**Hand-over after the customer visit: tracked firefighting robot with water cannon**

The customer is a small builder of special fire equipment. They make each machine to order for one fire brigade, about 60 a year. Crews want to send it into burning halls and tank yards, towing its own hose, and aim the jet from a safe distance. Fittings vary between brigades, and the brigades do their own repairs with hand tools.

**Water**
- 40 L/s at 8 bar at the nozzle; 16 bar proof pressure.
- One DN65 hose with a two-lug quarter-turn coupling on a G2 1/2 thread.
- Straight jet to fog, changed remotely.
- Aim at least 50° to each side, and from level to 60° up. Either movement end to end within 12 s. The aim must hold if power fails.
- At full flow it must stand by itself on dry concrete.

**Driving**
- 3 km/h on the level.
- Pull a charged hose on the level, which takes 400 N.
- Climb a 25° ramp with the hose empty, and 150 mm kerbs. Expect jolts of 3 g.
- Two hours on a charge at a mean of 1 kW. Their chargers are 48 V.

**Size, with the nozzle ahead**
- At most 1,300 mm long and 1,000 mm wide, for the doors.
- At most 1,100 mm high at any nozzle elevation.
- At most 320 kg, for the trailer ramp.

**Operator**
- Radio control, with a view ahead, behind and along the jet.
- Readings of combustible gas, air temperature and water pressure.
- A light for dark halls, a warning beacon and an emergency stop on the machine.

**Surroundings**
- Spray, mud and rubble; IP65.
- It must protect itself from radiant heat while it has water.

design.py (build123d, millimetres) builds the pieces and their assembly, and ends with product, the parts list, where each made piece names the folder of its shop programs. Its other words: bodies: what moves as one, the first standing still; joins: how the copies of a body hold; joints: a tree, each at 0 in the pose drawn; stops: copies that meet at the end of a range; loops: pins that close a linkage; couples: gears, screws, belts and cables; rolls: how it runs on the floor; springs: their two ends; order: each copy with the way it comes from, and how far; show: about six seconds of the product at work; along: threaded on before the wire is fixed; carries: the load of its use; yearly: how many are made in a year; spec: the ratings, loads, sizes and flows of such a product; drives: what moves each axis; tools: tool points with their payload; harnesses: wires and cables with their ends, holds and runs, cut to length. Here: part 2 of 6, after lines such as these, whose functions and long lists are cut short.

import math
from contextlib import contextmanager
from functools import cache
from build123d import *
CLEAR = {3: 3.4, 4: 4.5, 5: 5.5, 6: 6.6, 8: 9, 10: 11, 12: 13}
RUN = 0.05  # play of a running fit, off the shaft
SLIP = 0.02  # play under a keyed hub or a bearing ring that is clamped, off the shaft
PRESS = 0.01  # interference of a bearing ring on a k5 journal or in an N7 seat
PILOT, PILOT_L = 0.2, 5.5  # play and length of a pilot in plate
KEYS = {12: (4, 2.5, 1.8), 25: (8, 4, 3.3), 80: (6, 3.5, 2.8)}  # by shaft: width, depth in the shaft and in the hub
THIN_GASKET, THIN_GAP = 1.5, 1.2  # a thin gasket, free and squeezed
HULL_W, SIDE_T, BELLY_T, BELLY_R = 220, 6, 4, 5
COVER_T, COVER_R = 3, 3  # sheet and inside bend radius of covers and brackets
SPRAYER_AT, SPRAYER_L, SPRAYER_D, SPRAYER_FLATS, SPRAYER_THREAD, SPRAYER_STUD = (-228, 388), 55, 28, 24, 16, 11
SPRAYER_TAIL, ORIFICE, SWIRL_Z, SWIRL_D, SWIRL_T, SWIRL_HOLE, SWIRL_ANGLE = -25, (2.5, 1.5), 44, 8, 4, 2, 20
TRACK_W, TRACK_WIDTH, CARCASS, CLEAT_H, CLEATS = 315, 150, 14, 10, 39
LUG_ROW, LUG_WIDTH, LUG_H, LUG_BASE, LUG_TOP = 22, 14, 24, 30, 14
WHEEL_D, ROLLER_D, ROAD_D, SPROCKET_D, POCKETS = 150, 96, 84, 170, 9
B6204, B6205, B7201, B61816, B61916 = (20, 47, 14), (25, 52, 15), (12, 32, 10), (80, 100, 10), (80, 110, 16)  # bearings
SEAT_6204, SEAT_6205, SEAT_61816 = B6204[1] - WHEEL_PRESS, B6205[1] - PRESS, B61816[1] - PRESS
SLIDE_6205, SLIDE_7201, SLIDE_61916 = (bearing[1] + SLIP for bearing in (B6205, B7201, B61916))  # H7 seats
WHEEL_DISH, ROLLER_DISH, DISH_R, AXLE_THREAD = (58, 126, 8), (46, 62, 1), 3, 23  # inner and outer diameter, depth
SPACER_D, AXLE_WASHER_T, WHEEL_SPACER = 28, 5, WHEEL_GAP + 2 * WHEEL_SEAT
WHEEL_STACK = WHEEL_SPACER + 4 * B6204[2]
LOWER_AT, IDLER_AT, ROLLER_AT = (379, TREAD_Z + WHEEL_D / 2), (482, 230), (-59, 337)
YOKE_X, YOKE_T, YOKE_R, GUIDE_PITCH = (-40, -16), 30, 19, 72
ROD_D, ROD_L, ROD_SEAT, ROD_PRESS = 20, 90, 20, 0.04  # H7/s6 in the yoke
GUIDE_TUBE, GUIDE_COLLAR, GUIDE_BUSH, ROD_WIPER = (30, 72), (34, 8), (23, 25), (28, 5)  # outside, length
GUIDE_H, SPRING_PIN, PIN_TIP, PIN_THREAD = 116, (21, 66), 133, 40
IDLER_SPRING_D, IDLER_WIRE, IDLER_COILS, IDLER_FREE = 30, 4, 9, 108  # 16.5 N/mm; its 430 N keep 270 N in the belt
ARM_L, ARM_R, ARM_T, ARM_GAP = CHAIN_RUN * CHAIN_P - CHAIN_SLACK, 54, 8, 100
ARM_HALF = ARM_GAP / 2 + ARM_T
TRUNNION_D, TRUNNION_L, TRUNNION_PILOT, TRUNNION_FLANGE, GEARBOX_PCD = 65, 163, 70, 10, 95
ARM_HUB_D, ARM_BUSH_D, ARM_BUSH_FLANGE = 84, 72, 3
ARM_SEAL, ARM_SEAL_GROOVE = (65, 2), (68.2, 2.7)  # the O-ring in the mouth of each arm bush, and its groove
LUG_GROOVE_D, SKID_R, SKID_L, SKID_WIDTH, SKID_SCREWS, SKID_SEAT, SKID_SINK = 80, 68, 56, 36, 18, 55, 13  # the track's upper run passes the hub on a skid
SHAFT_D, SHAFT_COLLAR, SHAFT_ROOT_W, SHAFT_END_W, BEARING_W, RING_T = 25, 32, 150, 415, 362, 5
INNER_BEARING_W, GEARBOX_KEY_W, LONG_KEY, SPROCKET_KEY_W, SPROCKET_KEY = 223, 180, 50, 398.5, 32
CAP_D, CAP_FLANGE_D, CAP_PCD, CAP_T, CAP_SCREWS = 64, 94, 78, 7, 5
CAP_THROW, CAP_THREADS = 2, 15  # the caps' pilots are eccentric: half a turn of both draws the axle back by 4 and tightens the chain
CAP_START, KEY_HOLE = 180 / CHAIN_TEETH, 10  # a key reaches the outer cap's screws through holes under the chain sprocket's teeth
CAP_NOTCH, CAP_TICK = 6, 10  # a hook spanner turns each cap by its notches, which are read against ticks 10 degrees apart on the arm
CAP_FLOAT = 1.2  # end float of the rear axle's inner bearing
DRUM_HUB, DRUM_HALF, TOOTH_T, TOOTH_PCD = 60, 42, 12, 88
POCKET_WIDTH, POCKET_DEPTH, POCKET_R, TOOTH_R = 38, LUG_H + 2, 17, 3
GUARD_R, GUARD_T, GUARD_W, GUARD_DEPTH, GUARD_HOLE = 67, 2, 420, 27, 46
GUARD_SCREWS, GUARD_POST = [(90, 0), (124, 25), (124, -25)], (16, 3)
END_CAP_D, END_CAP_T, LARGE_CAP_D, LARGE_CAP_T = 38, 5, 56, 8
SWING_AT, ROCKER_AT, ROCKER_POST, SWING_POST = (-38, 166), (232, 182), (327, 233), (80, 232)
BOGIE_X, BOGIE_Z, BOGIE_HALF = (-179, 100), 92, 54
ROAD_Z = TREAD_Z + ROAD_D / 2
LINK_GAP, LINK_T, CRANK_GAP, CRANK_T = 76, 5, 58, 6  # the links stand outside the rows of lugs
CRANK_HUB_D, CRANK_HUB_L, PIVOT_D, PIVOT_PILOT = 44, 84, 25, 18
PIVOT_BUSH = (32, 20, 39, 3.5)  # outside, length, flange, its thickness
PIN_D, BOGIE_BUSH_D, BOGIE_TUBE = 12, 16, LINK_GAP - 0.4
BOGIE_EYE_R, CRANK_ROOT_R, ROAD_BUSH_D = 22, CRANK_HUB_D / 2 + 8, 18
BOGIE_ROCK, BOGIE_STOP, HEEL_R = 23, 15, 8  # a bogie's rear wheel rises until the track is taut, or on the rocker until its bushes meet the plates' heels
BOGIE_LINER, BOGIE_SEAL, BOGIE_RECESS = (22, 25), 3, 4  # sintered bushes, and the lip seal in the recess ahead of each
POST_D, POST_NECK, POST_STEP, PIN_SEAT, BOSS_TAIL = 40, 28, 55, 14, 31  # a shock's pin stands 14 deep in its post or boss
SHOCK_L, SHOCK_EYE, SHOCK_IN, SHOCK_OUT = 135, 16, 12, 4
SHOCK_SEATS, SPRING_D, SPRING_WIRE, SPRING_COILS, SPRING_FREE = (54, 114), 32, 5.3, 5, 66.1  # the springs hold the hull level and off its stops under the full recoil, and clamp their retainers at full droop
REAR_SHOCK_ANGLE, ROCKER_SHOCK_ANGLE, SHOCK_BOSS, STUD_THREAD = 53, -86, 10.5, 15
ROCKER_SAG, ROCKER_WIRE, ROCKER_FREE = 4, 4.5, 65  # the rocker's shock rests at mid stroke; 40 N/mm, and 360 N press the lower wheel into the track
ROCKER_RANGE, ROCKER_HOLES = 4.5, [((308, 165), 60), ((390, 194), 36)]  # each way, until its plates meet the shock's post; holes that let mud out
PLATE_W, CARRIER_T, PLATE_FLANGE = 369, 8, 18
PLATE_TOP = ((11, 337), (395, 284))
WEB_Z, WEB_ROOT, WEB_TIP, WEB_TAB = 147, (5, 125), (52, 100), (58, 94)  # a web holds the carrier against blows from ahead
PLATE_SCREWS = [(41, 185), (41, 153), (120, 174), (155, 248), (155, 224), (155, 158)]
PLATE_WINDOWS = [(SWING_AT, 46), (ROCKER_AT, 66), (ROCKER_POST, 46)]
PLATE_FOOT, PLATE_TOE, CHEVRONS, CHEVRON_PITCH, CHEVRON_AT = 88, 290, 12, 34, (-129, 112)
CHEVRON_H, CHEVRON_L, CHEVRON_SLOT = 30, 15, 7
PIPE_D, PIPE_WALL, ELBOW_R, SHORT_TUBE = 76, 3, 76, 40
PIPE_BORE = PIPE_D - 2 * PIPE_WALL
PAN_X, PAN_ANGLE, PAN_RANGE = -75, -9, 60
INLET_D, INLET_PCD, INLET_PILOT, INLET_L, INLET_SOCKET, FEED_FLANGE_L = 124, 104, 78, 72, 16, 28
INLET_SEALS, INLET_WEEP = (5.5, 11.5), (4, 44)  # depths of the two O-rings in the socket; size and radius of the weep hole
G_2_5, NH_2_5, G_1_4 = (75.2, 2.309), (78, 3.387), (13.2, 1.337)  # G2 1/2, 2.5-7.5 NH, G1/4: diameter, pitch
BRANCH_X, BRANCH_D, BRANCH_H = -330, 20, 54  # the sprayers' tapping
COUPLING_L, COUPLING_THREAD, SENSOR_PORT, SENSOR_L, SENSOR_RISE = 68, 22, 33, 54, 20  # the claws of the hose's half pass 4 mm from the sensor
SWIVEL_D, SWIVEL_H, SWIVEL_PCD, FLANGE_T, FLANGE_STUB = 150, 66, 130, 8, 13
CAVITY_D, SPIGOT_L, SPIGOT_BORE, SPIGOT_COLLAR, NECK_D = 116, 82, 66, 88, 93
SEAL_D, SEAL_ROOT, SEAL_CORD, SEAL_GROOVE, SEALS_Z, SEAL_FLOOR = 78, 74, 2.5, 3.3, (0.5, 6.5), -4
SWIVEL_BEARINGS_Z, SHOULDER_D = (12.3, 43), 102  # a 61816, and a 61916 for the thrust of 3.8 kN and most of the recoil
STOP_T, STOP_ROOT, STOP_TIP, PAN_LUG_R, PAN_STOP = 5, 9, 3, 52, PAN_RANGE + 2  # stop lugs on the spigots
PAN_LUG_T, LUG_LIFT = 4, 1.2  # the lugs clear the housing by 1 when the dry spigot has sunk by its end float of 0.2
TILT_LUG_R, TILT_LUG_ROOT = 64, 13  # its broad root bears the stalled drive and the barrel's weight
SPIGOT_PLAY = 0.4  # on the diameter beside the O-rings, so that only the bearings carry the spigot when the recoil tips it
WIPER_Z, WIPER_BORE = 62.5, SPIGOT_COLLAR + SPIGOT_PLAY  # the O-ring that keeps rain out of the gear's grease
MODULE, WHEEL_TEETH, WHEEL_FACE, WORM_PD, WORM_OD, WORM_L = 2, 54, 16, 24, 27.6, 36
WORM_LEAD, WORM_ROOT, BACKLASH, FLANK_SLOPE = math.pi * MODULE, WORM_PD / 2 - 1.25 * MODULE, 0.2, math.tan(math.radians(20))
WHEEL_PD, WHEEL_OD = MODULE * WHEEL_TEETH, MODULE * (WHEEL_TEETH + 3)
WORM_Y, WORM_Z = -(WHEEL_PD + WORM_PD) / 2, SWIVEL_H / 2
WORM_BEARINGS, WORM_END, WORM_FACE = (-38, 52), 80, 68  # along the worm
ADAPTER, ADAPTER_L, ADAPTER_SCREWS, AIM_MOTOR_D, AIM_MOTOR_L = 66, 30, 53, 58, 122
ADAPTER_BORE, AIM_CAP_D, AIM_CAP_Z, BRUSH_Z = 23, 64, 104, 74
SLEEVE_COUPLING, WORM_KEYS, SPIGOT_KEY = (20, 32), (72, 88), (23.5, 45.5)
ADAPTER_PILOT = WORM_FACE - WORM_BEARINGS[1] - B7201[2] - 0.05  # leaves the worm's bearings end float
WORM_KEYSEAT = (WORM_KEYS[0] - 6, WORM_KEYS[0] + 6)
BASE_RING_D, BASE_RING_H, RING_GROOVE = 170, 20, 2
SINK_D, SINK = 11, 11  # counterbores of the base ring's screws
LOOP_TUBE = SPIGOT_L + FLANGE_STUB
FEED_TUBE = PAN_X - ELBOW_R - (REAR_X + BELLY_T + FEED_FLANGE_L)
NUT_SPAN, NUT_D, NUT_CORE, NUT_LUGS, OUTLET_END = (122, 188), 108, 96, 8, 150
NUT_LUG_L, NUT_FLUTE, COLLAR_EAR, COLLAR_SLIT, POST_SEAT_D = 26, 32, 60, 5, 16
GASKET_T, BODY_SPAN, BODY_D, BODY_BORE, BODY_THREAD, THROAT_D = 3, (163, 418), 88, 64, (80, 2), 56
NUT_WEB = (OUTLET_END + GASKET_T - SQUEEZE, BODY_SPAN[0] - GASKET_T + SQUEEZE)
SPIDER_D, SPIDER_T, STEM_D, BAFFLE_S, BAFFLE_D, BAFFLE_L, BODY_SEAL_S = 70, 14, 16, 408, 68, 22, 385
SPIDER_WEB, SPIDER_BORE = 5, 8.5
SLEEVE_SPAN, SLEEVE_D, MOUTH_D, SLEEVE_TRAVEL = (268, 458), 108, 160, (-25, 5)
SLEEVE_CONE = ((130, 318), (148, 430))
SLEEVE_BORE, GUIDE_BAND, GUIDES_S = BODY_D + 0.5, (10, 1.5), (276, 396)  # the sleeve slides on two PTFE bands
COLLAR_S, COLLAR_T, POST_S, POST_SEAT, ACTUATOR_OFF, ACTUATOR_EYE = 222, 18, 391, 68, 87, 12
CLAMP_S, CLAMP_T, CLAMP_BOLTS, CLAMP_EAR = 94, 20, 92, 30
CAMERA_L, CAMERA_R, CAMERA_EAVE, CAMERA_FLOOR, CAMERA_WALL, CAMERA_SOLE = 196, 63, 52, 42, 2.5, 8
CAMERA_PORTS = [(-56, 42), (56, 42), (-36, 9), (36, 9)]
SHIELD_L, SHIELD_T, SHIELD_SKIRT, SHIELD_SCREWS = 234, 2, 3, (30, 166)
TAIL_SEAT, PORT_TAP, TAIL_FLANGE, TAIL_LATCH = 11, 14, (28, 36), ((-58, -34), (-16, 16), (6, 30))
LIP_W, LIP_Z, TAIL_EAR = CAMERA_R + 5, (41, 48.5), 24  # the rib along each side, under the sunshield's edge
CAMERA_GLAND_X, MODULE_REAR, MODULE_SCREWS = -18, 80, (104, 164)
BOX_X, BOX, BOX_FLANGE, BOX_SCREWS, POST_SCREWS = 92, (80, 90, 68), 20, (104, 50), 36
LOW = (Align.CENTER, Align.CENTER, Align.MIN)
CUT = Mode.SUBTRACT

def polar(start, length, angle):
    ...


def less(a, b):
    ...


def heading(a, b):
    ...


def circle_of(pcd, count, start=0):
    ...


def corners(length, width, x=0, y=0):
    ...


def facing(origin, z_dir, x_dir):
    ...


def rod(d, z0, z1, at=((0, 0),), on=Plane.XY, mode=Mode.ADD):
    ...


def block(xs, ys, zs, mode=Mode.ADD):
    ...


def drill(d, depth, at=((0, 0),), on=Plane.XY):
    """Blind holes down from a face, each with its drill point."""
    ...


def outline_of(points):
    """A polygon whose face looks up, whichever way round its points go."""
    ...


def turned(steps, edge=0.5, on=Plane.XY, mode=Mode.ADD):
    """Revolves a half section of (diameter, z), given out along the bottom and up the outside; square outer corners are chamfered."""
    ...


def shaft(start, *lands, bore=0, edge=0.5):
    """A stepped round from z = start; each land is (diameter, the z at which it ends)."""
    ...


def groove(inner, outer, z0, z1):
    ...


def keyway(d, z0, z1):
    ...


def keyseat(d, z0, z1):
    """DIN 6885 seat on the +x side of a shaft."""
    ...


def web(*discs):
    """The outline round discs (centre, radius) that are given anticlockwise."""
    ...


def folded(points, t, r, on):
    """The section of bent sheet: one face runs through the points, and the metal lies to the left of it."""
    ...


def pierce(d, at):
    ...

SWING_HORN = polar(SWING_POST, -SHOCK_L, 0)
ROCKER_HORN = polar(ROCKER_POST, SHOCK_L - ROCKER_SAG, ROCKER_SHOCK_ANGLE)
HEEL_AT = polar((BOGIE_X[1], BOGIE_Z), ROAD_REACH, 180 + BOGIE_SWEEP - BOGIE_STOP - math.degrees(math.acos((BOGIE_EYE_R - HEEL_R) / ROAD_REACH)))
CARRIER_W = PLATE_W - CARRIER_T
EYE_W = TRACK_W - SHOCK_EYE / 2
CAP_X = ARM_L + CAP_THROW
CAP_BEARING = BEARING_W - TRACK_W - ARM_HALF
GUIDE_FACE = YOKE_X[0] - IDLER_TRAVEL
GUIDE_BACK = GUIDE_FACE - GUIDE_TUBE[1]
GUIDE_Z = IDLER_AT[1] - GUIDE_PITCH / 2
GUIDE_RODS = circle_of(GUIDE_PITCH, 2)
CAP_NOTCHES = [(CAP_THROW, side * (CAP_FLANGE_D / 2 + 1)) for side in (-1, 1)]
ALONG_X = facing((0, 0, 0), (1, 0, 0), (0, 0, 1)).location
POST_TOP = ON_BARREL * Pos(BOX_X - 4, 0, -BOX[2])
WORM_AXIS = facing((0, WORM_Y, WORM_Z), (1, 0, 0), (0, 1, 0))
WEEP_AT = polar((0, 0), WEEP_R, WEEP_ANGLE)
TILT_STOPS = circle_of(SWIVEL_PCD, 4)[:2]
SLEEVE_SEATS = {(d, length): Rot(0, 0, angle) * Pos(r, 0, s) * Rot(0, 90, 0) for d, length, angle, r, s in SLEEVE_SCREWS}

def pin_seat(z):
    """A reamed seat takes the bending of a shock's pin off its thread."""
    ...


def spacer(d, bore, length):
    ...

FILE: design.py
def make_idler_yoke():
    """Holds the idler's axle between its two wheels. A blow of 10 kN seats it on the guide tubes and bends the axle with 120 MPa."""
    (rear, front), foot = YOKE_X, -GUIDE_PITCH - YOKE_R
    back = facing((rear, -GUIDE_PITCH / 2, 0), (-1, 0, 0), (0, 1, 0))
    with BuildPart() as yoke:
        with BuildSketch() as plan:
            outline_of([(rear, foot), (front, foot), (front, -YOKE_R), (0, -YOKE_R), (0, YOKE_R), (rear, YOKE_R)])
            fillet(plan.vertices().filter_by(lambda v: v.X < -1), 6.5)
            Circle(YOKE_R)
            pierce(SPACER_D + PILOT, [(0, 0)])
        extrude(amount=YOKE_T / 2, both=True)
        for at in GUIDE_RODS:
            turned([(0, -ROD_SEAT), (ROD_D, -ROD_SEAT), (ROD_D, -0.5), (ROD_D + 1, 0), (0, 0)], 0, Plane(back.location * Pos(*at)), CUT)
        rod(CLEAR[12], rear - front, 0, on=back, mode=CUT)
    return yoke.part


def make_guide_rod():
    with BuildPart() as guide:
        shaft(0, (ROD_D - RUN, ROD_L - ROD_SEAT), (ROD_D + ROD_PRESS, ROD_L), edge=1)
    return guide.part


def make_guide_tube():
    (d, length), (collar, collar_l), wiper = GUIDE_TUBE, GUIDE_COLLAR, GUIDE_TUBE[1] - ROD_WIPER[1] - 1
    floor = wiper - 2 * GUIDE_BUSH[1]
    with BuildPart() as tube:
        inside = [(ROD_WIPER[0], length), (ROD_WIPER[0], wiper), (GUIDE_BUSH[0], wiper), (GUIDE_BUSH[0], floor), (ROD_D + 1, floor)]
        turned([(ROD_D + 1, 0), (d, 0), (d, length - collar_l), (collar, length - collar_l), (collar, length), *inside])
    return tube.part


def guide_wall(middle, outer):
    with BuildPart() as wall:
        with BuildSketch():
            Rectangle(GUIDE_H, CRANK_GAP)
            pierce(middle, [(0, 0)])
            pierce(outer, GUIDE_RODS)
        extrude(amount=CRANK_T)
    return wall.part


def make_guide_plate():
    return guide_wall(IDLER_SPRING_D + 2, GUIDE_TUBE[0] + PILOT)


def make_spring_plate():
    """The tubes breathe and drain through its two small holes."""
    return guide_wall(PIVOT_PILOT, 3)


def make_spring_pin():
    """Guides the spring. Its nut ends the idler's travel, and is run down to draw the idler back when the track is changed."""
    with BuildPart() as pin:
        shaft(-PILOT_L, (PIVOT_PILOT - PILOT, 0), SPRING_PIN, (12, PIN_TIP))
        groove(9.4, 12, PIN_TIP - PIN_THREAD - 3, PIN_TIP - PIN_THREAD)
    return pin.part


def make_front_axle():
    end = WHEEL_STACK - 1
    with BuildPart() as axle:
        shaft(-12, (SPACER_D, 0), (B6204[0] - SLIP, end), (12, end + AXLE_THREAD))
        rod(6, -SPACER_D, SPACER_D, [(0, -7)], Plane.XZ, CUT)  # for a tommy bar
        groove(9.4, 12, end, end + 3)
    return axle.part


def make_pivot_axle():
    thrust, end = TRACK_W - CRANK_HUB_L / 2 - PIVOT_BUSH[3] - 0.2 - HULL_W, CARRIER_W - HULL_W
    with BuildPart() as axle:
        shaft(-PILOT_L, (PIVOT_PILOT - PILOT, 0), (40, thrust), (PIVOT_D - RUN, end), (PIVOT_PILOT - PILOT, end + PILOT_L))
        drill(10, 26, on=Plane.XY.offset(-PILOT_L).reverse())
        drill(10, 26, on=Plane.XY.offset(end + PILOT_L))
    return axle.part


def make_shock_post():
    """Welded all round to the wall; a jolt of 3 g bends its foot with 437 N m, or 70 MPa."""
    with BuildPart() as post:
        shaft(-PILOT_L, (PIVOT_PILOT - PILOT, 0), (POST_D, POST_STEP), (POST_NECK, EYE_W - HULL_W))
        pin_seat(EYE_W - HULL_W)
    return post.part


def make_post_extension():
    end = CARRIER_W - EYE_W
    with BuildPart() as post:
        shaft(-PIN_SEAT - 16, (10, -PIN_SEAT), (PIN_D - RUN, SHOCK_EYE), (POST_NECK, end), (PIVOT_PILOT - PILOT, end + PILOT_L))
        groove(7.7, 10, -PIN_SEAT - 3, -PIN_SEAT)
        drill(10, 26, on=Plane.XY.offset(end + PILOT_L))
        rod(5, -POST_NECK, POST_NECK, [(0, SHOCK_EYE + 6)], Plane.XZ, CUT)  # for a tommy bar
    return post.part


def make_end_cap():
    return spacer(END_CAP_D, CLEAR[10], END_CAP_T)


def make_large_cap():
    rim, sink, bore = END_CAP_T - 2, SUNK_HEAD * 10, CLEAR[12]  # the hole admits the boring bar that cuts the countersink
    with BuildPart() as cap:
        outside = [(LARGE_CAP_D, 0), (LARGE_CAP_D, rim), (END_CAP_D, rim), (END_CAP_D, LARGE_CAP_T)]
        turned([(bore, 0), *outside, (sink, LARGE_CAP_T), (bore, LARGE_CAP_T - (sink - bore) / 2)])
    return cap.part


def crank_plate(pivot, eyes):
    """A bell crank round its hub; each eye is (place, radius, hole)."""
    with BuildPart() as crank:
        with BuildSketch():
            for at, radius, _ in eyes:
                add(web(((0, 0), CRANK_ROOT_R), (less(at, pivot), radius)))
            Circle(CRANK_HUB_D / 2 + 10)
            pierce(CRANK_HUB_D, [(0, 0)])
            for at, _, hole in eyes:
                pierce(hole, [less(at, pivot)])
        extrude(amount=CRANK_T)
    return crank.part


def make_swing_plate():
    return crank_plate(SWING_AT, [((BOGIE_X[0], BOGIE_Z), BOGIE_EYE_R, SPACER_D + PILOT), (SWING_HORN, 18, PIN_D + PILOT)])


def make_rocker_plate():
    """Carries the bogie behind its hub and both front wheels ahead of it, so that its rocking takes no belt.
    The ends of the window round the shock's post stop it before the shock bottoms, and its heel stops the bogie short of the carrier's web."""
    nose, rise, post = IDLER_AT[0] + GUIDE_FACE - 14, GUIDE_H / 2 - 8, less(ROCKER_POST, ROCKER_AT)
    discs = [(ROCKER_AT, CRANK_HUB_D / 2 + 10), (ROCKER_HORN, 18), (LOWER_AT, 24), ((nose, GUIDE_Z - rise), 10), ((nose, GUIDE_Z + rise), 10), (ROCKER_POST, 38)]
    sweep = math.radians(ROCKER_RANGE) * math.hypot(*post) + RUN
    bogie = (BOGIE_X[1], BOGIE_Z)
    arm = crank_plate(ROCKER_AT, [(bogie, BOGIE_EYE_R, SPACER_D + PILOT)])
    with BuildPart() as crank:
        add(arm)
        with BuildSketch():
            for outline in (discs, [(bogie, BOGIE_EYE_R), (HEEL_AT, HEEL_R)]):
                add(web(*[(less(at, ROCKER_AT), r) for at, r in outline]))
            for at, d in [(ROCKER_AT, CRANK_HUB_D), (ROCKER_HORN, PIN_D + PILOT), (LOWER_AT, SPACER_D + PILOT), (bogie, SPACER_D + PILOT), *ROCKER_HOLES]:
                pierce(d, [less(at, ROCKER_AT)])
            with Locations(post):
                SlotOverall(POST_NECK + 2 * sweep, POST_NECK + 3, rotation=heading((0, 0), post) + 90, mode=CUT)
        extrude(amount=CRANK_T)
    return crank.part


def make_crank_hub():
    return spacer(CRANK_HUB_D - PILOT, PIVOT_BUSH[0], CRANK_HUB_L)


def make_eye_spacer():
    return spacer(18, PIN_D + 0.2, (CRANK_GAP - SHOCK_EYE) / 2 - 0.1)


def make_bogie_link():
    axles = [(side * BOGIE_HALF, ROAD_Z - BOGIE_Z) for side in (-1, 1)]
    with BuildPart() as link:
        with BuildSketch():
            add(web((axles[0], 14), (axles[1], 14), ((0, 0), 19)))
            pierce(10.2, [(0, 0), *axles])
            with Locations((0, ROAD_Z - BOGIE_Z)):
                SlotOverall(50, 12, mode=CUT)
        extrude(amount=LINK_T)
    return link.part


def make_bogie_tube():
    return spacer(SPACER_D, BOGIE_LINER[0], BOGIE_TUBE)


def make_bogie_bush():
    """Clamped between the links, it rocks in the oil-soaked liners of the crank's tube."""
    return spacer(BOGIE_BUSH_D - RUN, 10.2, LINK_GAP)


def make_road_bush():
    """Two of them carry a road wheel's bearings between the links."""
    with BuildPart() as bush:
        shaft(0.2 - B6204[2], (B6204[0] - SLIP, 0), (27, 6), (ROAD_BUSH_D, LINK_GAP / 2 - B6204[2]), bore=10.2)
    return bush.part


def coil(d, wire, length):
    with BuildPart() as spring:
        shaft(0, (d, length), bore=d - 2 * wire, edge=0)
    return spring.part


def make_shock_spring():
    return coil(SPRING_D, SPRING_WIRE, SHOCK_SEATS[1] - SHOCK_SEATS[0])


def make_rocker_spring():
    return coil(SPRING_D, ROCKER_WIRE, SHOCK_SEATS[1] - SHOCK_SEATS[0] - ROCKER_SAG)


def make_idler_spring():
    return coil(IDLER_SPRING_D, IDLER_WIRE, YOKE_X[0] - GUIDE_BACK)


def make_carrier():
    with BuildPart() as carrier:
        with BuildSketch():
            add(web((SWING_AT, 32), (ROCKER_AT, 48), (ROCKER_POST, 30), (PLATE_SCREWS[3], 18)))
            pierce(PIVOT_PILOT, [at for at, _ in PLATE_WINDOWS])
            pierce(8, PLATE_SCREWS)
            with Locations((sum(WEB_TAB) / 2, WEB_Z)):
                Rectangle(WEB_TAB[1] - WEB_TAB[0] + 2 * PILOT, SIDE_T + 1, mode=CUT)
        extrude(amount=CARRIER_T)
    return carrier.part


def make_right_plate():
    way, bend = heading(*PLATE_TOP), COVER_R + COVER_T
    rear, front = (polar(p, bend + 2, way - 90) for p in PLATE_TOP)
    with BuildPart() as plate:
        with BuildSketch():
            with BuildLine():
                Polyline((-119, 326), (-205, 288))
                ThreePointArc((-205, 288), (-180, 217), (-218, 152))  # round the chain guard
                Line((-218, 152), (-292, 112))
                ThreePointArc((-292, 112), (-298, 98), (-286, PLATE_FOOT))
                Line((-286, PLATE_FOOT), (PLATE_TOE, PLATE_FOOT))
                ThreePointArc((PLATE_TOE, PLATE_FOOT), (320, 161), (386, 189))  # round the lower wheel
                ThreePointArc((386, 189), (387, 236), front)
                Line(front, rear)
                ThreePointArc(rear, (-55, 283), (-119, 326))  # under the top roller
            make_face()
            for at, d in PLATE_WINDOWS:
                pierce(d, [at])
            pierce(CLEAR[8], PLATE_SCREWS)
            with Locations(*[(CHEVRON_AT[0] + k * CHEVRON_PITCH, CHEVRON_AT[1]) for k in range(CHEVRONS)]):
                upper = [(-CHEVRON_L, CHEVRON_H / 2), (-CHEVRON_L - CHEVRON_SLOT, CHEVRON_H / 2)]
                Polygon((0, 0), *upper, (-CHEVRON_SLOT, 0), *[(x, -y) for x, y in upper[::-1]], align=None, mode=CUT)
        extrude(amount=COVER_T, dir=(0, 0, 1))
        edge = facing((*PLATE_TOP[0], 0), (*polar((0, 0), 1, way), 0), (*polar((0, 0), 1, way + 90), 0))
        extrude(folded([(0, COVER_T - PLATE_FLANGE), (0, COVER_T), (-bend - 2, COVER_T)], COVER_T, COVER_R, edge), math.dist(*PLATE_TOP))
    return plate.part


def make_left_plate():
    right = make_right_plate()
    with BuildPart() as plate:
        mirror(right, Plane.XY)
    return plate.part


# ================================================================ Track drive


def make_trunnion():
    thrust, clip = (TRACK_W + side * (ARM_HALF + ARM_BUSH_FLANGE + 0.2) - HULL_W for side in (-1, 1))
    inner, outer = INNER_BEARING_W + B6205[2] - HULL_W, BEARING_W - HULL_W
    with BuildPart() as tube:
        outside = [(TRUNNION_PILOT - PILOT, -PILOT_L), (TRUNNION_PILOT - PILOT, 0), (116, 0), (116, TRUNNION_FLANGE), (76, TRUNNION_FLANGE), (76, thrust), (TRUNNION_D - 2 * RUN, thrust), (TRUNNION_D - 2 * RUN, TRUNNION_L)]
        turned([(SEAT_6205, -PILOT_L), *outside, (SEAT_6205, TRUNNION_L), (SEAT_6205, outer), (44, outer), (44, inner), (SEAT_6205, inner)])
        groove(62, TRUNNION_D, clip, clip + 2.65)  # DIN 471
        groove(50, 55, outer + B6205[2], outer + B6205[2] + 2.15)  # DIN 472
        rod(CLEAR[8], 0, TRUNNION_FLANGE, circle_of(GEARBOX_PCD, 4, 45), mode=CUT)
    return tube.part


def keyed_shaft(root, collar, long_key):
    """A 25 mm shaft, drawn at its distances from the middle plane, with a collar, a long key and the chain sprocket's key."""
    end, journal, width = SHAFT_END_W - 0.5, SHAFT_D + PRESS, B6205[2]
    lands = [(SHAFT_D, collar[0] - width), (journal, collar[0]), (SHAFT_COLLAR, collar[1]), (SHAFT_D, BEARING_W), (journal, BEARING_W + width), (SHAFT_D, end)]
    with BuildPart() as spindle:
        shaft(root, *[land for land, (_, start) in zip(lands, [(0, root), *lands]) if land[1] > start], edge=1)
        for span in shaft_keyseats(long_key):
            keyseat(SHAFT_D, *span)
        drill(10, 26, on=Plane.XY.offset(end))
    return spindle.part


def shaft_keyseats(long_key):
    """The sprocket's seat runs out at the shaft's end, so that its square-ended key bears along its whole length."""
    reach = (SPROCKET_KEY + KEYS[SHAFT_D][0]) / 2
    return [(long_key - LONG_KEY / 2, long_key + LONG_KEY / 2), (SPROCKET_KEY_W - reach, SPROCKET_KEY_W + reach + 1)]


def make_drive_shaft():
    return keyed_shaft(SHAFT_ROOT_W, (INNER_BEARING_W + B6205[2], BEARING_W), GEARBOX_KEY_W)


def make_rear_axle():
    seat = 2 * TRACK_W - BEARING_W
    return keyed_shaft(seat - B6205[2], (seat, TRACK_W - DRUM_HALF), TRACK_W)


def make_shaft_ring():
    return spacer(33, SHAFT_D + 0.2, RING_T)


def make_arm_plate():
    with BuildPart() as plate:
        with BuildSketch():
            add(web(((0, 0), ARM_R), ((CAP_X, 0), ARM_R)))
            pierce(ARM_HUB_D - 2, [(0, 0)])
            pierce(CAP_D, [(CAP_X, 0)])
            pierce(6, [(CAP_X + x, y) for x, y in circle_of(CAP_PCD, CAP_THREADS, CAP_START)])
            with Locations((CAP_X, 0)), PolarLocations(ARM_R, 180 // CAP_TICK + 1, -90, 180 + CAP_TICK):
                Polygon((-1.5, 0), (1, -1.5), (1, 1.5), align=None, mode=CUT)
            pierce(8, GUARD_SCREWS)
        extrude(amount=ARM_T)
    return plate.part


def make_arm_hub():
    neck = ARM_HUB_D - 2 - PILOT
    with BuildPart() as hub:
        shaft(-ARM_HALF, (neck, -ARM_GAP / 2), (ARM_HUB_D + 2, ARM_GAP / 2), (neck, ARM_HALF), bore=ARM_BUSH_D)
        for row in (LUG_ROW, -LUG_ROW - LUG_WIDTH):
            groove(LUG_GROOVE_D, ARM_HUB_D + 2, row - 3, row + LUG_WIDTH + 3)
        rod(6, 0, ARM_HUB_D, circle_of(SKID_SCREWS, 2, 90), Plane.YZ, CUT)
        rod(6, 0, ARM_HUB_D, on=Plane.XZ, mode=CUT)  # the nipple fills the room between the bushes with grease
    return hub.part


def make_track_skid():
    """Stands on the arm's hub between the rows of lugs, and keeps them 4 mm off it when the upper run is slack."""
    with BuildPart() as skid:
        with BuildSketch():
            Circle(SKID_R)
            Circle(ARM_HUB_D / 2 + 1, mode=CUT)
            Rectangle(2 * SKID_R, SKID_L, align=(Align.MIN, Align.CENTER), mode=Mode.INTERSECT)
            fillet(vertices().filter_by(lambda v: v.X > SKID_SEAT and abs(v.Y) > 1), 6)
        extrude(amount=SKID_WIDTH / 2, both=True)
        rod(CLEAR[6], 0, SKID_R, circle_of(SKID_SCREWS, 2, 90), Plane.YZ, CUT)
        rod(SKID_SINK, SKID_SEAT, SKID_R + 1, circle_of(SKID_SCREWS, 2, 90), Plane.YZ, CUT)
    return skid.part


def make_arm_bush():
    with BuildPart() as bush:
        shaft(-25, (ARM_BUSH_D + 0.06, 0), (80, ARM_BUSH_FLANGE), bore=TRUNNION_D)
        groove(TRUNNION_D - 1, ARM_SEAL_GROOVE[0], -ARM_SEAL_GROOVE[1] / 2, ARM_SEAL_GROOVE[1] / 2)
    return bush.part


def cap_section(seat, mouth, floor, outside, inside):
    """A cap for one 6205 of the rear axle, before its pilot is milled; z = 0 lies on the arm plate."""
    boss = CAP_D + 2 * CAP_THROW + 1
    turned([(seat, mouth), (boss, mouth), (boss, 0), (CAP_FLANGE_D, 0), (CAP_FLANGE_D, CAP_T), *outside, *inside, (44, floor), (seat, floor)])


def cap_slots():
    """Each reaches from one of the arm plate's threads to the next, so the cap clamps at any angle."""
    sweep = 360 / CAP_THREADS
    with BuildSketch() as slots:
        for k in range(CAP_SCREWS):
            with BuildLine(mode=Mode.PRIVATE) as way:
                CenterArc((CAP_THROW, 0), CAP_PCD / 2, CAP_START + 360 * k / CAP_SCREWS - sweep / 2, sweep)
            SlotArc(way.wire(), CLEAR[6])
    return slots.sketch


def eccentric(blank):
    with BuildPart() as cap:
        add(blank)
        turned([(CAP_D - PILOT, -20), (2 * CAP_D, -20), (2 * CAP_D, 0), (CAP_D - PILOT, 0)], 0, Plane((CAP_THROW, 0, 0)), CUT)
        extrude(cap_slots(), CAP_T, dir=(0, 0, 1), mode=CUT)
        rod(CAP_NOTCH, 0, CAP_T, CAP_NOTCHES, mode=CUT)
    return cap.part


def outer_cap_blank():
    with BuildPart() as cap:
        cap_section(SEAT_6205, CAP_BEARING - 4, CAP_BEARING + B6205[2], [], [(44, CAP_T)])
        groove(50, 55, CAP_BEARING - 2.15, CAP_BEARING)  # DIN 472
    return cap.part


def make_outer_cap():
    """Its bearing lies between a shoulder and a circlip, and locates the axle."""
    return eccentric(outer_cap_blank())


def inner_cap_blank():
    pin = TRACK_W - ARM_HALF - HULL_W - SHOCK_BOSS
    with BuildPart() as cap:
        stud = [(PIN_D - RUN, pin - SHOCK_EYE), (PIN_D - RUN, pin), (10, pin), (10, pin + STUD_THREAD), (0, pin + STUD_THREAD)]
        cap_section(SLIDE_6205, CAP_BEARING - 1, CAP_BEARING + B6205[2] + CAP_FLOAT, [(62, CAP_T), (53, pin - SHOCK_EYE), *stud], [(0, CAP_T - 1), (44, CAP_T - 1)])
        groove(7.7, 10, pin, pin + 2)
    return cap.part


def make_inner_cap():
    """Closed, with the pin of the shock's lower eye; its bearing floats."""
    return eccentric(inner_cap_blank())


def make_sprocket_drum():
    half = LUG_ROW - 1
    with BuildPart() as drum:
        shaft(-DRUM_HALF, (DRUM_HUB - PILOT, -half), (SPROCKET_D, half), (DRUM_HUB - PILOT, DRUM_HALF), bore=SHAFT_D + RUN, edge=1)  # E8, to pass over the journal
        keyway(SHAFT_D, -DRUM_HALF, DRUM_HALF)
        rod(8, -half, half, circle_of(TOOTH_PCD, 3, 60), mode=CUT)
    return drum.part


def make_sprocket_ring():
    """Each pocket clears the path of a lug's tip on its way in and out; the belt lies on the teeth, whose round corners bear on the lugs' feet."""
    r = SPROCKET_D / 2
    with BuildPart() as ring:
        with BuildSketch() as plan:
            Circle(r)
            with PolarLocations(r, POCKETS):
                RectangleRounded(2 * POCKET_DEPTH, POCKET_WIDTH, POCKET_R, mode=CUT)
            fillet(plan.vertices().filter_by(lambda v: math.hypot(v.X, v.Y) > r - 1), TOOTH_R)
            pierce(DRUM_HUB, [(0, 0)])
            pierce(CLEAR[8], circle_of(TOOTH_PCD, 3, 60))
        extrude(amount=TOOTH_T)
    return ring.part


def make_guard_face():
    with BuildPart() as face:
        with BuildSketch():
            add(web(((0, 0), GUARD_R), ((ARM_L, 0), GUARD_R)))
            pierce(GUARD_HOLE, [(0, 0), (CAP_X, 0)])
            pierce(CLEAR[8], GUARD_SCREWS)
        extrude(amount=GUARD_T)
    return face.part


def make_guard_band():
    with BuildPart() as band:
        with BuildSketch():
            with Locations((ARM_L / 2, 0)):
                SlotCenterToCenter(ARM_L, 2 * GUARD_R)
                SlotCenterToCenter(ARM_L, 2 * (GUARD_R - GUARD_T), mode=CUT)
            with Locations((ARM_L / 2 - 0.2, 0)):  # one half; two are welded end to end
                Rectangle(2 * ARM_L, 3 * GUARD_R, align=(Align.MIN, Align.CENTER), mode=CUT)
        extrude(amount=GUARD_DEPTH)
    return band.part


def make_guard_post():
    with BuildPart() as post:
        shaft(0, (GUARD_POST[0], GUARD_W - TRACK_W - ARM_HALF), bore=GUARD_POST[0] - 2 * GUARD_POST[1], edge=0)
    return post.part


# ================================================================ Waterway


def pipe(length):
    shaft(0, (PIPE_D, length), bore=PIPE_BORE, edge=0)


def make_short_tube():
    with BuildPart() as tube:
        pipe(SHORT_TUBE)
    return tube.part


def make_loop_tube():
    with BuildPart() as tube:
        pipe(LOOP_TUBE)
    return tube.part

def make_feed_tube():
    with BuildPart() as tube:
        pipe(FEED_TUBE)
        rod(BRANCH_D, 0, PIPE_D, [(0, PAN_X - ELBOW_R - BRANCH_X)], Plane.YZ, CUT)
    return tube.part


def make_branch_boss():
    return spacer(BRANCH_D - 0.1, G_1_4[0], 20)


def feed_flange_blank(socket):
    """The socket's lead-in lets the O-rings in at 25 degrees."""
    mouth, hub = INLET_PILOT + 1.4, INLET_PILOT + 10
    with BuildPart() as blank:
        outside = [(INLET_D, 0), (INLET_D, 13), (hub, 13), (hub, INLET_SOCKET + 5), (PIPE_D, INLET_SOCKET + 5), (PIPE_D, FEED_FLANGE_L)]
        turned([(mouth, 0), *outside, (SPIGOT_BORE, FEED_FLANGE_L), (SPIGOT_BORE, INLET_SOCKET), (socket, INLET_SOCKET), (socket, 1.1 * (mouth - socket))])
    return blank.part


def make_feed_flange():
    blank = feed_flange_blank(INLET_PILOT)
    with BuildPart() as flange:
        add(blank)
        rod(8, 0, 13, circle_of(INLET_PCD, 4, 45), mode=CUT)
    return flange.part


def make_inlet_neck():
    """Passes the rear wall and seals in the feed flange's bore with two O-rings, whatever the wall's thickness;
    what passes them weeps out of the hull. Its outer end is G2 1/2."""
    thread = INLET_L - COUPLING_THREAD
    with BuildPart() as neck:
        shaft(0.5 - BELLY_T - INLET_SOCKET, (INLET_PILOT - PILOT, 0), (INLET_D, 10), (80, thread - 5), (G_2_5[0], INLET_L), bore=BODY_BORE)
        groove(71.5, G_2_5[0], thread - 5, thread)
        for depth in INLET_SEALS:
            groove(SEAL_ROOT, INLET_PILOT, -BELLY_T - depth - SEAL_GROOVE / 2, -BELLY_T - depth + SEAL_GROOVE / 2)
        rod(CLEAR[8], 0, 10, circle_of(INLET_PCD, 4, 45), mode=CUT)
        rod(INLET_WEEP[0], 0, 10, [(-INLET_WEEP[1], 0)], mode=CUT)
    return neck.part


def flat_gasket(d):
    with BuildPart() as gasket:
        shaft(0, (d, GASKET_T), bore=BODY_BORE, edge=0)
    return gasket.part


def make_gasket():
    return flat_gasket(75)


def make_nozzle_gasket():
    """The reliefs of the nut's threads centre it."""
    return flat_gasket(NH_2_5[0] + 1)


def make_sprayer():
    """Its tail is G1/4 with a flat seat. The swirl disc and the short orifice spread the water to a cone of about 35 degrees."""
    with BuildPart() as sprayer:
        outside = [(G_1_4[0] - 2, SPRAYER_TAIL), (G_1_4[0], SPRAYER_TAIL + 1), (G_1_4[0], -SPRAYER_STUD), (SPRAYER_THREAD - 2, -SPRAYER_STUD), (SPRAYER_THREAD, 1 - SPRAYER_STUD), (SPRAYER_THREAD, 0)]
        outside += [(SPRAYER_D, 0), (SPRAYER_D, 12), (22, 12), (22, 22), (26, 22), (26, SPRAYER_L - 8), (16, SPRAYER_L)]
        turned([(0, SPRAYER_TAIL), *outside, (0, SPRAYER_L)], 0)
        for d, end in ((SWIRL_D + 0.3, SWIRL_Z - 1), (SWIRL_D, SWIRL_Z + SWIRL_T), (7, SPRAYER_L - ORIFICE[1] - 1.5), (ORIFICE[0], SPRAYER_L)):
            drill(d, end - SPRAYER_TAIL, on=Plane.XY.offset(SPRAYER_TAIL).reverse())
        groove(11.2, G_1_4[0], -SPRAYER_STUD - 2, -SPRAYER_STUD)
        groove(SPRAYER_THREAD - 2.3, SPRAYER_THREAD, -2, 0)
        for side in (-1, 1):  # spanner flats
            block((-SPRAYER_D, SPRAYER_D), (side * SPRAYER_FLATS / 2, side * SPRAYER_D), (0, 12), CUT)
    return sprayer.part


def swirl_ways():
    return [Plane(Rot(0, 0, turn) * Pos(SWIRL_D / 4, 0, SWIRL_T / 2) * Rot(SWIRL_ANGLE, 0, 0)) for turn in (90, 270)]


def make_swirl_disc():
    with BuildPart() as disc:
        shaft(0, (SWIRL_D + 0.05, SWIRL_T), edge=0.3)  # pressed in; the water holds it on its shoulder
        for way in swirl_ways():
            rod(SWIRL_HOLE, -SWIRL_T, SWIRL_T, on=way, mode=CUT)
    return disc.part


def make_swivel_flange():
    """The fixed half of a swivel: weld stub, flange, pilot, the O-rings' bore and the seat of one 61816."""
    seat, top = SWIVEL_BEARINGS_Z[0], SWIVEL_BEARINGS_Z[0] + B61816[2]
    with BuildPart() as flange:
        outside = [(PIPE_D, -FLANGE_STUB), (PIPE_D, -FLANGE_T), (SWIVEL_D, -FLANGE_T), (SWIVEL_D, 0), (CAVITY_D - RUN, 0), (CAVITY_D - RUN, 6), (108, 6), (108, top)]
        turned([(SPIGOT_BORE, -FLANGE_STUB), *outside, (SEAT_61816 + 1.4, top), (SEAT_61816, top - 1.5), (SEAT_61816, seat), (NECK_D + 2, seat), (NECK_D + 2, seat - 1), (SEAL_D + 1.4, seat - 1), (SEAL_D, seat - 2.5), (SEAL_D, SEAL_FLOOR), (SPIGOT_BORE, SEAL_FLOOR)])
        rod(CLEAR[8], -FLANGE_T, 0, circle_of(SWIVEL_PCD, 4), mode=CUT)
        rod(5, -FLANGE_T, seat, [WEEP_AT], mode=CUT)
    return flange.part


def make_spigot():
    """The turning half. The water's thrust goes from the circlip through the wheel and the outer bearing into the housing;
    without water, the circlip rests on the inner bearing, from which the spigot slides out for new O-rings."""
    clip = WORM_Z - WHEEL_FACE / 2
    with BuildPart() as spigot:
        shaft(-3.5, (SEAL_D - SPIGOT_PLAY, SWIVEL_BEARINGS_Z[0] - 0.5), (B61816[0] - SLIP, SWIVEL_BEARINGS_Z[1]), (B61916[0] + PRESS, SWIVEL_BEARINGS_Z[1] + B61916[2]), (SPIGOT_COLLAR, SPIGOT_L - 8), (PIPE_D, SPIGOT_L), bore=SPIGOT_BORE, edge=0.4)
        for z in SEALS_Z:
            groove(SEAL_ROOT, SEAL_D, z - SEAL_GROOVE / 2, z + SEAL_GROOVE / 2)
        groove(WIPER_BORE - 4, WIPER_BORE, WIPER_Z - SEAL_GROOVE / 2, WIPER_Z + SEAL_GROOVE / 2)
        groove(76.5, SPIGOT_COLLAR, clip - 2.65, clip)  # DIN 471
        keyseat(B61816[0], *SPIGOT_KEY)
    return spigot.part


def lug_plan(reach, turn=0, root=STOP_ROOT):
    return web((polar((0, 0), SPIGOT_COLLAR / 2 - 5, turn), root), (polar((0, 0), reach, turn), STOP_TIP))


def stop_lug(reach, t, root=STOP_ROOT):
    """Welded to the spigot's collar along both flanks and on top, where the seam is dressed flush; the side that faces the housing stays flat."""
    with BuildPart() as lug:
        with BuildSketch() as plan:
            add(lug_plan(reach, root=root))
            pierce(SPIGOT_COLLAR, [(0, 0)])
            fillet(plan.vertices().group_by(Axis.X)[0], 0.5)
        extrude(amount=t)
    return lug.part


def make_pan_lug():
    """Meets the ends of a notch in the main deck, two degrees beyond the range."""
    return stop_lug(PAN_LUG_R, PAN_LUG_T)


def make_tilt_lug():
    """Meets the heads of two screws in the worm housing, one degree beyond the range."""
    return stop_lug(TILT_LUG_R, STOP_T, TILT_LUG_ROOT)


def housing_plan():
    with BuildSketch() as plan:
        Circle(SWIVEL_D / 2 - 2)
        outline_of([(-46, -30), (-46, WORM_Y - 19), (WORM_FACE, WORM_Y - ADAPTER / 2), (WORM_FACE, -20)])
        fillet(plan.vertices().sort_by_distance((-46, WORM_Y - 19, 0))[0], 8)
        fillet(plan.vertices().sort_by_distance((-46, -57, 0))[0], 11)
        fillet(plan.vertices().sort_by_distance((WORM_FACE, -27, 0))[0], 11)
    return plan.sketch


def make_worm_housing():
    seat, shoulder = SWIVEL_BEARINGS_Z[1], SWIVEL_BEARINGS_Z[1] + B61916[2]
    neck = [(SHOULDER_D, shoulder), (SHOULDER_D, shoulder + 1), (WIPER_BORE, shoulder + 1), (WIPER_BORE, SWIVEL_H - 1), (WIPER_BORE + 2, SWIVEL_H)]
    with BuildPart() as housing:
        extrude(housing_plan(), SWIVEL_H)
        turned([(0, 0), (CAVITY_D + 1, 0), (CAVITY_D, 0.5), (CAVITY_D, seat), (SLIDE_61916, seat), (SLIDE_61916, shoulder), *neck, (0, SWIVEL_H)], 0, mode=CUT)
        turned([(0, WORM_BEARINGS[0]), (SLIDE_7201, WORM_BEARINGS[0]), (SLIDE_7201, WORM_FACE - 1), (SLIDE_7201 + 2, WORM_FACE), (0, WORM_FACE)], 0, WORM_AXIS, CUT)
        rod(ADAPTER_BORE, WORM_BEARINGS[0] - 2, 0, on=WORM_AXIS, mode=CUT)
        drill(5, 14, corners(ADAPTER_SCREWS, ADAPTER_SCREWS), WORM_AXIS.offset(WORM_FACE))
        drill(8, 16, circle_of(SWIVEL_PCD, 4), Plane.XY.reverse())
        drill(8, 20, TILT_STOPS, Plane.XY.offset(SWIVEL_H))
        rod(CLEAR[6], 0, SWIVEL_H, circle_of(SWIVEL_PCD, 4, 45), mode=CUT)
        rod(SINK_D, 0, SINK, circle_of(SWIVEL_PCD, 4, 45), mode=CUT)
    return housing.part


def worm_gap(r):
    """Half the width of the worm's groove at a radius."""
    return WORM_LEAD / 4 + BACKLASH / 2 + (r - WORM_PD / 2) * FLANK_SLOPE


def worm_blank():
    (far, near), journal = WORM_BEARINGS, B7201[0] - SLIP
    with BuildPart() as blank:
        shaft(far, (journal, far + B7201[2]), (17, -WORM_L / 2), (WORM_OD, WORM_L / 2), (17, near), (journal, WORM_END), edge=0.4)
    return blank.part


def make_worm():
    blank = worm_blank()
    first = -3 * WORM_LEAD
    with BuildPart() as turn:
        with BuildLine():
            Helix(WORM_LEAD, WORM_LEAD, WORM_PD / 2)
        with BuildSketch(Plane.XZ):
            flank = [(r, worm_gap(r)) for r in (WORM_ROOT, WORM_OD / 2 + 0.5)]
            outline_of(flank + [(r, -z) for r, z in flank[::-1]])
        sweep(is_frenet=True)
    with BuildPart() as worm:
        add(blank)
        with Locations(*[(0, 0, first + k * WORM_LEAD) for k in range(-1, 7)]):
            add(turn.part, mode=CUT)
        keyseat(B7201[0], *WORM_KEYSEAT)
    return worm.part


def wheel_flank(z, side, radius):
    """The angle from a tooth's middle to the flank that the worm generates, at a height and a radius of the wheel."""
    pitch_r, along = WHEEL_PD / 2, 0
    for _ in range(40):  # the flanks touch where their common normal passes through the pitch line
        depth = pitch_r - math.sqrt(radius ** 2 - along ** 2)
        y = WORM_PD / 2 + depth
        r = math.hypot(y, z)
        along = (along - depth / (side * FLANK_SLOPE * y / r - MODULE / 2 * z / r ** 2)) / 2
    on_worm = side * (worm_gap(r) - BACKLASH / 2) + MODULE / 2 * math.atan2(z, y)
    return math.degrees(math.asin(along / radius) - (along - on_worm) / pitch_r)


def wheel_section(z):
    """The worm wheel's teeth at a height from its middle; their roots and tips follow the worm round."""
    root, tip = (-WORM_Y - math.sqrt((WORM_PD / 2 + k * MODULE) ** 2 - z ** 2) for k in (1.25, -1))
    tip, step, edges = min(tip, WHEEL_OD / 2), 360 / WHEEL_TEETH, []
    flanks = [[(r, wheel_flank(z, side, r)) for r in (root, (root + tip) / 2, tip)] for side in (-1, 1)]
    for k in range(WHEEL_TEETH):
        up, down = ([polar((0, 0), r, k * step + angle) for r, angle in flank] for flank in flanks)
        edges += [Edge.make_three_point_arc(*up), Edge.make_line(up[2], down[2]), Edge.make_three_point_arc(*down[::-1])]
        edges.append(Edge.make_line(down[0], polar((0, 0), root, (k + 1) * step + flanks[0][0][1])))
    return Pos(0, 0, z) * Face(Wire(edges))


def make_worm_wheel():
    """Throated, so that the worm bears across its whole face: 230 MPa at the tilt's 64 N m, and 330 at the peak of 130."""
    half, hub = WHEEL_FACE / 2, SWIVEL_BEARINGS_Z[1] - WORM_Z
    with BuildPart() as gear:
        loft([wheel_section(k * half) for k in (-1, 0, 1)])
        shaft(half, (96, hub - 1), (89, hub), edge=0)
        rod(B61816[0], -half, hub, mode=CUT)
        keyway(B61816[0], -half, hub)
    return gear.part


def make_motor_adapter():
    with BuildPart() as adapter:
        with BuildSketch():
            RectangleRounded(ADAPTER, ADAPTER, 5)
            pierce(CLEAR[5], corners(ADAPTER_SCREWS, ADAPTER_SCREWS))
        extrude(amount=ADAPTER_L)
        rod(B7201[1] - PILOT, -ADAPTER_PILOT, 0)
        rod(ADAPTER_BORE, -10, ADAPTER_L, mode=CUT)
    return adapter.part


def make_shaft_coupling():
    with BuildPart() as sleeve:
        shaft(0, SLEEVE_COUPLING, bore=B7201[0])
        keyway(B7201[0], 0, SLEEVE_COUPLING[1])
    return sleeve.part


def make_base_ring():
    """One half; two close round the spigot above its lug."""
    with BuildPart() as ring:
        shaft(0, (BASE_RING_D, BASE_RING_H), bore=SPIGOT_COLLAR + 1, edge=0)
        groove(BASE_RING_D - 2 * RING_GROOVE, BASE_RING_D, (BASE_RING_H - RING_GROOVE) / 2, (BASE_RING_H + RING_GROOVE) / 2)
        rod(CLEAR[6], 0, BASE_RING_H, circle_of(SWIVEL_PCD, 4, 45), mode=CUT)
        block((-BASE_RING_D, BASE_RING_D), (-BASE_RING_D, PILOT), (0, BASE_RING_H), CUT)
    return ring.part


# ================================================================ Nozzle; outlet, nut, body, stem and sleeve are drawn at their places along the jet


def make_outlet_pipe():
    with BuildPart() as outlet:
        shaft(ELBOW_R, (PIPE_D, NUT_SPAN[0] - 5), (NH_2_5[0], OUTLET_END), bore=SPIGOT_BORE)
        groove(73, NH_2_5[0], NUT_SPAN[0] - 5, NUT_SPAN[0] + 2)
    return outlet.part


def make_nozzle_nut():
    rear, front = NUT_SPAN
    with BuildPart() as nut:
        inside = [(BODY_THREAD[0], front), (BODY_THREAD[0], NUT_WEB[1]), (BODY_BORE, NUT_WEB[1]), (BODY_BORE, NUT_WEB[0]), (NH_2_5[0], NUT_WEB[0])]
        turned([(NH_2_5[0], rear), (NUT_D - 6, rear), (NUT_D, rear + 3), (NUT_D, front - 3), (NUT_D - 6, front), *inside])
        groove(NUT_CORE - 1, NUT_D, rear + NUT_LUG_L, front - NUT_LUG_L)
        groove(70, NH_2_5[0] + 1, NUT_WEB[0] - 6, NUT_WEB[0])
        groove(70, BODY_THREAD[0] + 1, NUT_WEB[1], NUT_WEB[1] + 5)
        rod(NUT_FLUTE, rear, front, circle_of(NUT_CORE + NUT_FLUTE, NUT_LUGS), mode=CUT)
    return nut.part


def make_nozzle_body():
    rear, front = BODY_SPAN
    with BuildPart() as body:
        outside = [(BODY_THREAD[0], rear), (BODY_THREAD[0], NUT_SPAN[1]), (BODY_D, NUT_SPAN[1]), (BODY_D, front - 3), (BODY_D - 2, front)]
        inside = [(THROAT_D + 24, front), (THROAT_D, front - 7), (THROAT_D, front - 20), (BODY_BORE, front - 40), (BODY_BORE, rear + SPIDER_T), (SPIDER_D, rear + SPIDER_T)]
        turned([(SPIDER_D, rear), *outside, *inside])
        groove(BODY_THREAD[0] - 3, BODY_THREAD[0], NUT_SPAN[1] - 5, NUT_SPAN[1])
        groove(BODY_D - 3.8, BODY_D, BODY_SEAL_S - SEAL_GROOVE / 2, BODY_SEAL_S + SEAL_GROOVE / 2)
        for s in GUIDES_S:
            groove(SLEEVE_BORE - 2 * GUIDE_BAND[1], BODY_D, s, s + GUIDE_BAND[0])
    return body.part


def spider_blank():
    return spacer(SPIDER_D - PILOT, SPIDER_BORE, SPIDER_T)


def spider_windows():
    with BuildSketch() as windows:
        Circle(SPIDER_D / 2 - SPIDER_WEB)
        Circle(STEM_D / 2 + 2, mode=CUT)
        with PolarLocations(SPIDER_D / 4, 3):
            Rectangle(SPIDER_D / 2, SPIDER_WEB, mode=CUT)
        fillet(windows.vertices(), 4.5)
    return windows.sketch


def make_spider():
    """Three vanes straighten the flow and carry the baffle's 2.2 kN at 100 MPa."""
    blank = spider_blank()
    with BuildPart() as spider:
        add(blank)
        extrude(spider_windows(), SPIDER_T, dir=(0, 0, 1), mode=CUT)
    return spider.part


def make_stem():
    rear, front = BODY_SPAN[0] + SPIDER_T, BAFFLE_S
    with BuildPart() as stem:
        rod(STEM_D, rear, front)
        drill(8, 24, on=Plane.XY.offset(rear).reverse())
        drill(8, 24, on=Plane.XY.offset(front))
    return stem.part


def make_baffle():
    """A cone of 120 degrees, 6.1 mm off the body's seat: without losses the ring gap of 1020 mm2 would pass 40.8 L/s at 8 bar.
    Real gaps lose more, so the stem is still too short."""
    with BuildPart() as baffle:
        turned([(8.2, 0), (21, 0), (BAFFLE_D, 13.5), (BAFFLE_D, BAFFLE_L), (8.2, BAFFLE_L)])
    return baffle.part


def make_nozzle_sleeve():
    (rear, front), (small, large), bore = SLEEVE_SPAN, SLEEVE_CONE, SLEEVE_BORE
    with BuildPart() as sleeve:
        rim = [(MOUTH_D - 5, large[1]), (MOUTH_D - 5, front - 9), (MOUTH_D, front - 9), (MOUTH_D, front)]
        turned([(bore, rear), (SLEEVE_D, rear), (SLEEVE_D, small[1] - 6), small, large, *rim, (MOUTH_D - 10, front), (bore, front - 18)], 1)
        seat = facing((0, POST_SEAT, POST_S), (0, 1, 0), (0, 0, 1))
        rod(POST_SEAT_D, 0, 10, on=seat, mode=CUT)
        drill(8, 18, on=seat)
        for (d, length), head in SLEEVE_SEATS.items():
            drill(d, length + 4, on=Plane(head).offset(1))
    return sleeve.part


def make_sleeve_post():
    top = ACTUATOR_OFF - ACTUATOR_EYE / 2 - POST_SEAT
    with BuildPart() as post:
        shaft(0, (15, top), (PIN_D - RUN, top + ACTUATOR_EYE), bore=8.4, edge=0.3)
    return post.part


def collar_plan():
    with BuildSketch() as ring:
        Circle(SLEEVE_D / 2 - 2)
        Rectangle(30, POST_SEAT, align=LOW[1:])
        Rectangle(COLLAR_EAR + 7, 36, align=(Align.MAX, Align.CENTER))
        fillet([v for v in ring.vertices() if abs(Vector(v).length - SLEEVE_D / 2 + 2) < 0.01 and abs(v.Y) > 1], 7)
    return ring.sketch


def make_actuator_collar():
    with BuildPart() as collar:
        extrude(collar_plan(), COLLAR_T)
        rod(BODY_D, 0, COLLAR_T, mode=CUT)
        block((-BODY_D, 0), (-COLLAR_SLIT / 2, COLLAR_SLIT / 2), (0, COLLAR_T), CUT)
        drill(8, 18, on=facing((0, POST_SEAT, COLLAR_T / 2), (0, 1, 0), (0, 0, 1)))
        rod(CLEAR[6], -18, 0, [(-COLLAR_EAR, COLLAR_T / 2)], Plane.XZ, CUT)
        rod(6, 0, 18, [(-COLLAR_EAR, COLLAR_T / 2)], Plane.XZ, CUT)
    return collar.part


# ================================================================ Camera


def post_plan():
    half, head = CLAMP_BOLTS / 2 + 7, round(POST_TOP.position.Z + 2)
    with BuildSketch(Plane.XY.offset(CLAMP_S)) as plan:
        outline_of([(1, -half), (30, -half), (head, -34), (head, 34), (30, half), (1, half)])
        pierce(PIPE_D, [(0, 0)])
    return plan.sketch


def make_camera_post():
    top = Plane(ALONG_X.inverse() * POST_TOP)
    with BuildPart() as post:
        extrude(post_plan(), CLAMP_T)
        split(bisect_by=top, keep=Keep.BOTTOM)
        drill(6, 18, circle_of(POST_SCREWS, 2, 90), top)
        drill(6, 21, circle_of(CLAMP_BOLTS, 2, 90), facing((1, 0, CLAMP_S + CLAMP_T / 2), (-1, 0, 0), (0, 0, 1)))
    return post.part


def make_clamp_cap():
    with BuildPart() as cap:
        with BuildSketch() as strap:
            Circle(PIPE_D / 2 + 8)
            Rectangle(2 * CLAMP_EAR, CLAMP_BOLTS + 14)
            fillet([v for v in strap.vertices() if v.X < 0 and 1 < abs(v.Y) < CLAMP_BOLTS / 2], 7)
            pierce(PIPE_D, [(0, 0)])
            with Locations((-1, 0)):
                Rectangle(PIPE_D, 2 * PIPE_D, align=(Align.MIN, Align.CENTER), mode=CUT)
        extrude(amount=CLAMP_T)
        rod(CLEAR[6], -PIPE_D, 0, [(y, CLAMP_T / 2) for y, _ in circle_of(CLAMP_BOLTS, 2)], Plane.YZ, CUT)
    return cap.part


def make_camera_box():
    """One sheet: the floor, four walls, and two flanges under the housing."""
    x, y, top, bend = BOX[0] / 2, BOX[1] / 2, BOX[2] - COVER_T, COVER_T + COVER_R + 1
    with BuildPart() as box:
        hat = [(-x - BOX_FLANGE, top), (-x, top), (-x, 0), (x, 0), (x, top), (x + BOX_FLANGE, top)]
        extrude(folded(hat, COVER_T, COVER_R, Plane.XZ), y - bend, both=True)
        extrude(folded([(-y, BOX[2]), (-y, 0), (y, 0), (y, BOX[2])], COVER_T, COVER_R, Plane.YZ), x - bend, both=True)
        for side in (-1, 1):  # the walls close the corners
            block((-x, x), (side * y, side * (y - COVER_T)), (bend, BOX[2]))
            block((side * x, side * (x - COVER_T)), (COVER_T + 0.5 - y, y - COVER_T - 0.5), (bend, BOX[2] - bend))
        rod(CLEAR[5], top, BOX[2], corners(*BOX_SCREWS), mode=CUT)
        rod(CLEAR[6], 0, COVER_T, [(-4, y) for y, _ in circle_of(POST_SCREWS, 2)], mode=CUT)
    return box.part


def camera_section(inset=0, floor=0, drop=0, on=Plane.YZ):
    """The housing's outline: a flat sole, splayed sides and an arch whose crown may be dropped."""
    r, sole = CAMERA_R - inset, CAMERA_FLOOR - inset / 2
    with BuildSketch(on) as section:
        with BuildLine():
            Polyline((-r, CAMERA_EAVE), (-r, 30 + floor / 2), (-sole, floor), (sole, floor), (r, 30 + floor / 2), (r, CAMERA_EAVE))
            ThreePointArc((r, CAMERA_EAVE), (0, CAMERA_EAVE + r - drop), (-r, CAMERA_EAVE))
        make_face()
        fillet(section.vertices().sort_by(Axis.Y)[:4], 10)
    return section.sketch


def camera_lips(xs):
    for side in (-1, 1):
        with BuildSketch(Plane.YZ.offset(xs[0])) as lip:
            with Locations((side * (LIP_W - 3.5), sum(LIP_Z) / 2)):
                RectangleRounded(7, LIP_Z[1] - LIP_Z[0], 1.5)
        extrude(lip.sketch, xs[1] - xs[0])


def make_camera_body():
    crown, ends = CAMERA_EAVE + CAMERA_R, (THIN_GAP, CAMERA_L - THIN_GAP)
    with BuildPart() as tube:
        extrude(camera_section(on=Plane.YZ.offset(THIN_GAP)), ends[1] - ends[0], dir=(1, 0, 0))
        extrude(camera_section(CAMERA_WALL, CAMERA_SOLE), CAMERA_L, dir=(1, 0, 0), mode=CUT)
        block(ends, (-4, 4), (crown - 6, crown - 1))  # rib for the sunshield's screws
        camera_lips(ends)
        for y, z in CAMERA_PORTS[:2]:
            block(ends, (y, math.copysign(CAMERA_R - 1, y)), (z - 5, z + 5))
        rod(11, *ends, CAMERA_PORTS, Plane.YZ)
        rod(3.3, *ends, CAMERA_PORTS, Plane.YZ, CUT)
        for start in (0, CAMERA_L - PORT_TAP):
            rod(4, start, start + PORT_TAP, CAMERA_PORTS, Plane.YZ, CUT)
        rod(5, 0, CAMERA_SOLE, corners(*BOX_SCREWS, BOX_X), mode=CUT)
        rod(CLEAR[4], 0, CAMERA_SOLE, [(x, 0) for x in MODULE_SCREWS], mode=CUT)
        rod(3, crown - 6, crown, [(x, 0) for x in SHIELD_SCREWS], mode=CUT)
    return tube.part


def make_camera_gasket():
    with BuildPart() as gasket:
        extrude(camera_section(on=Plane.XY), THIN_GASKET, dir=(0, 0, 1))
        extrude(camera_section(6, CAMERA_SOLE, on=Plane.XY), THIN_GASKET, dir=(0, 0, 1), mode=CUT)
        rod(11, 0, THIN_GASKET, CAMERA_PORTS)
        rod(CLEAR[4], 0, THIN_GASKET, CAMERA_PORTS, mode=CUT)
    return gasket.part
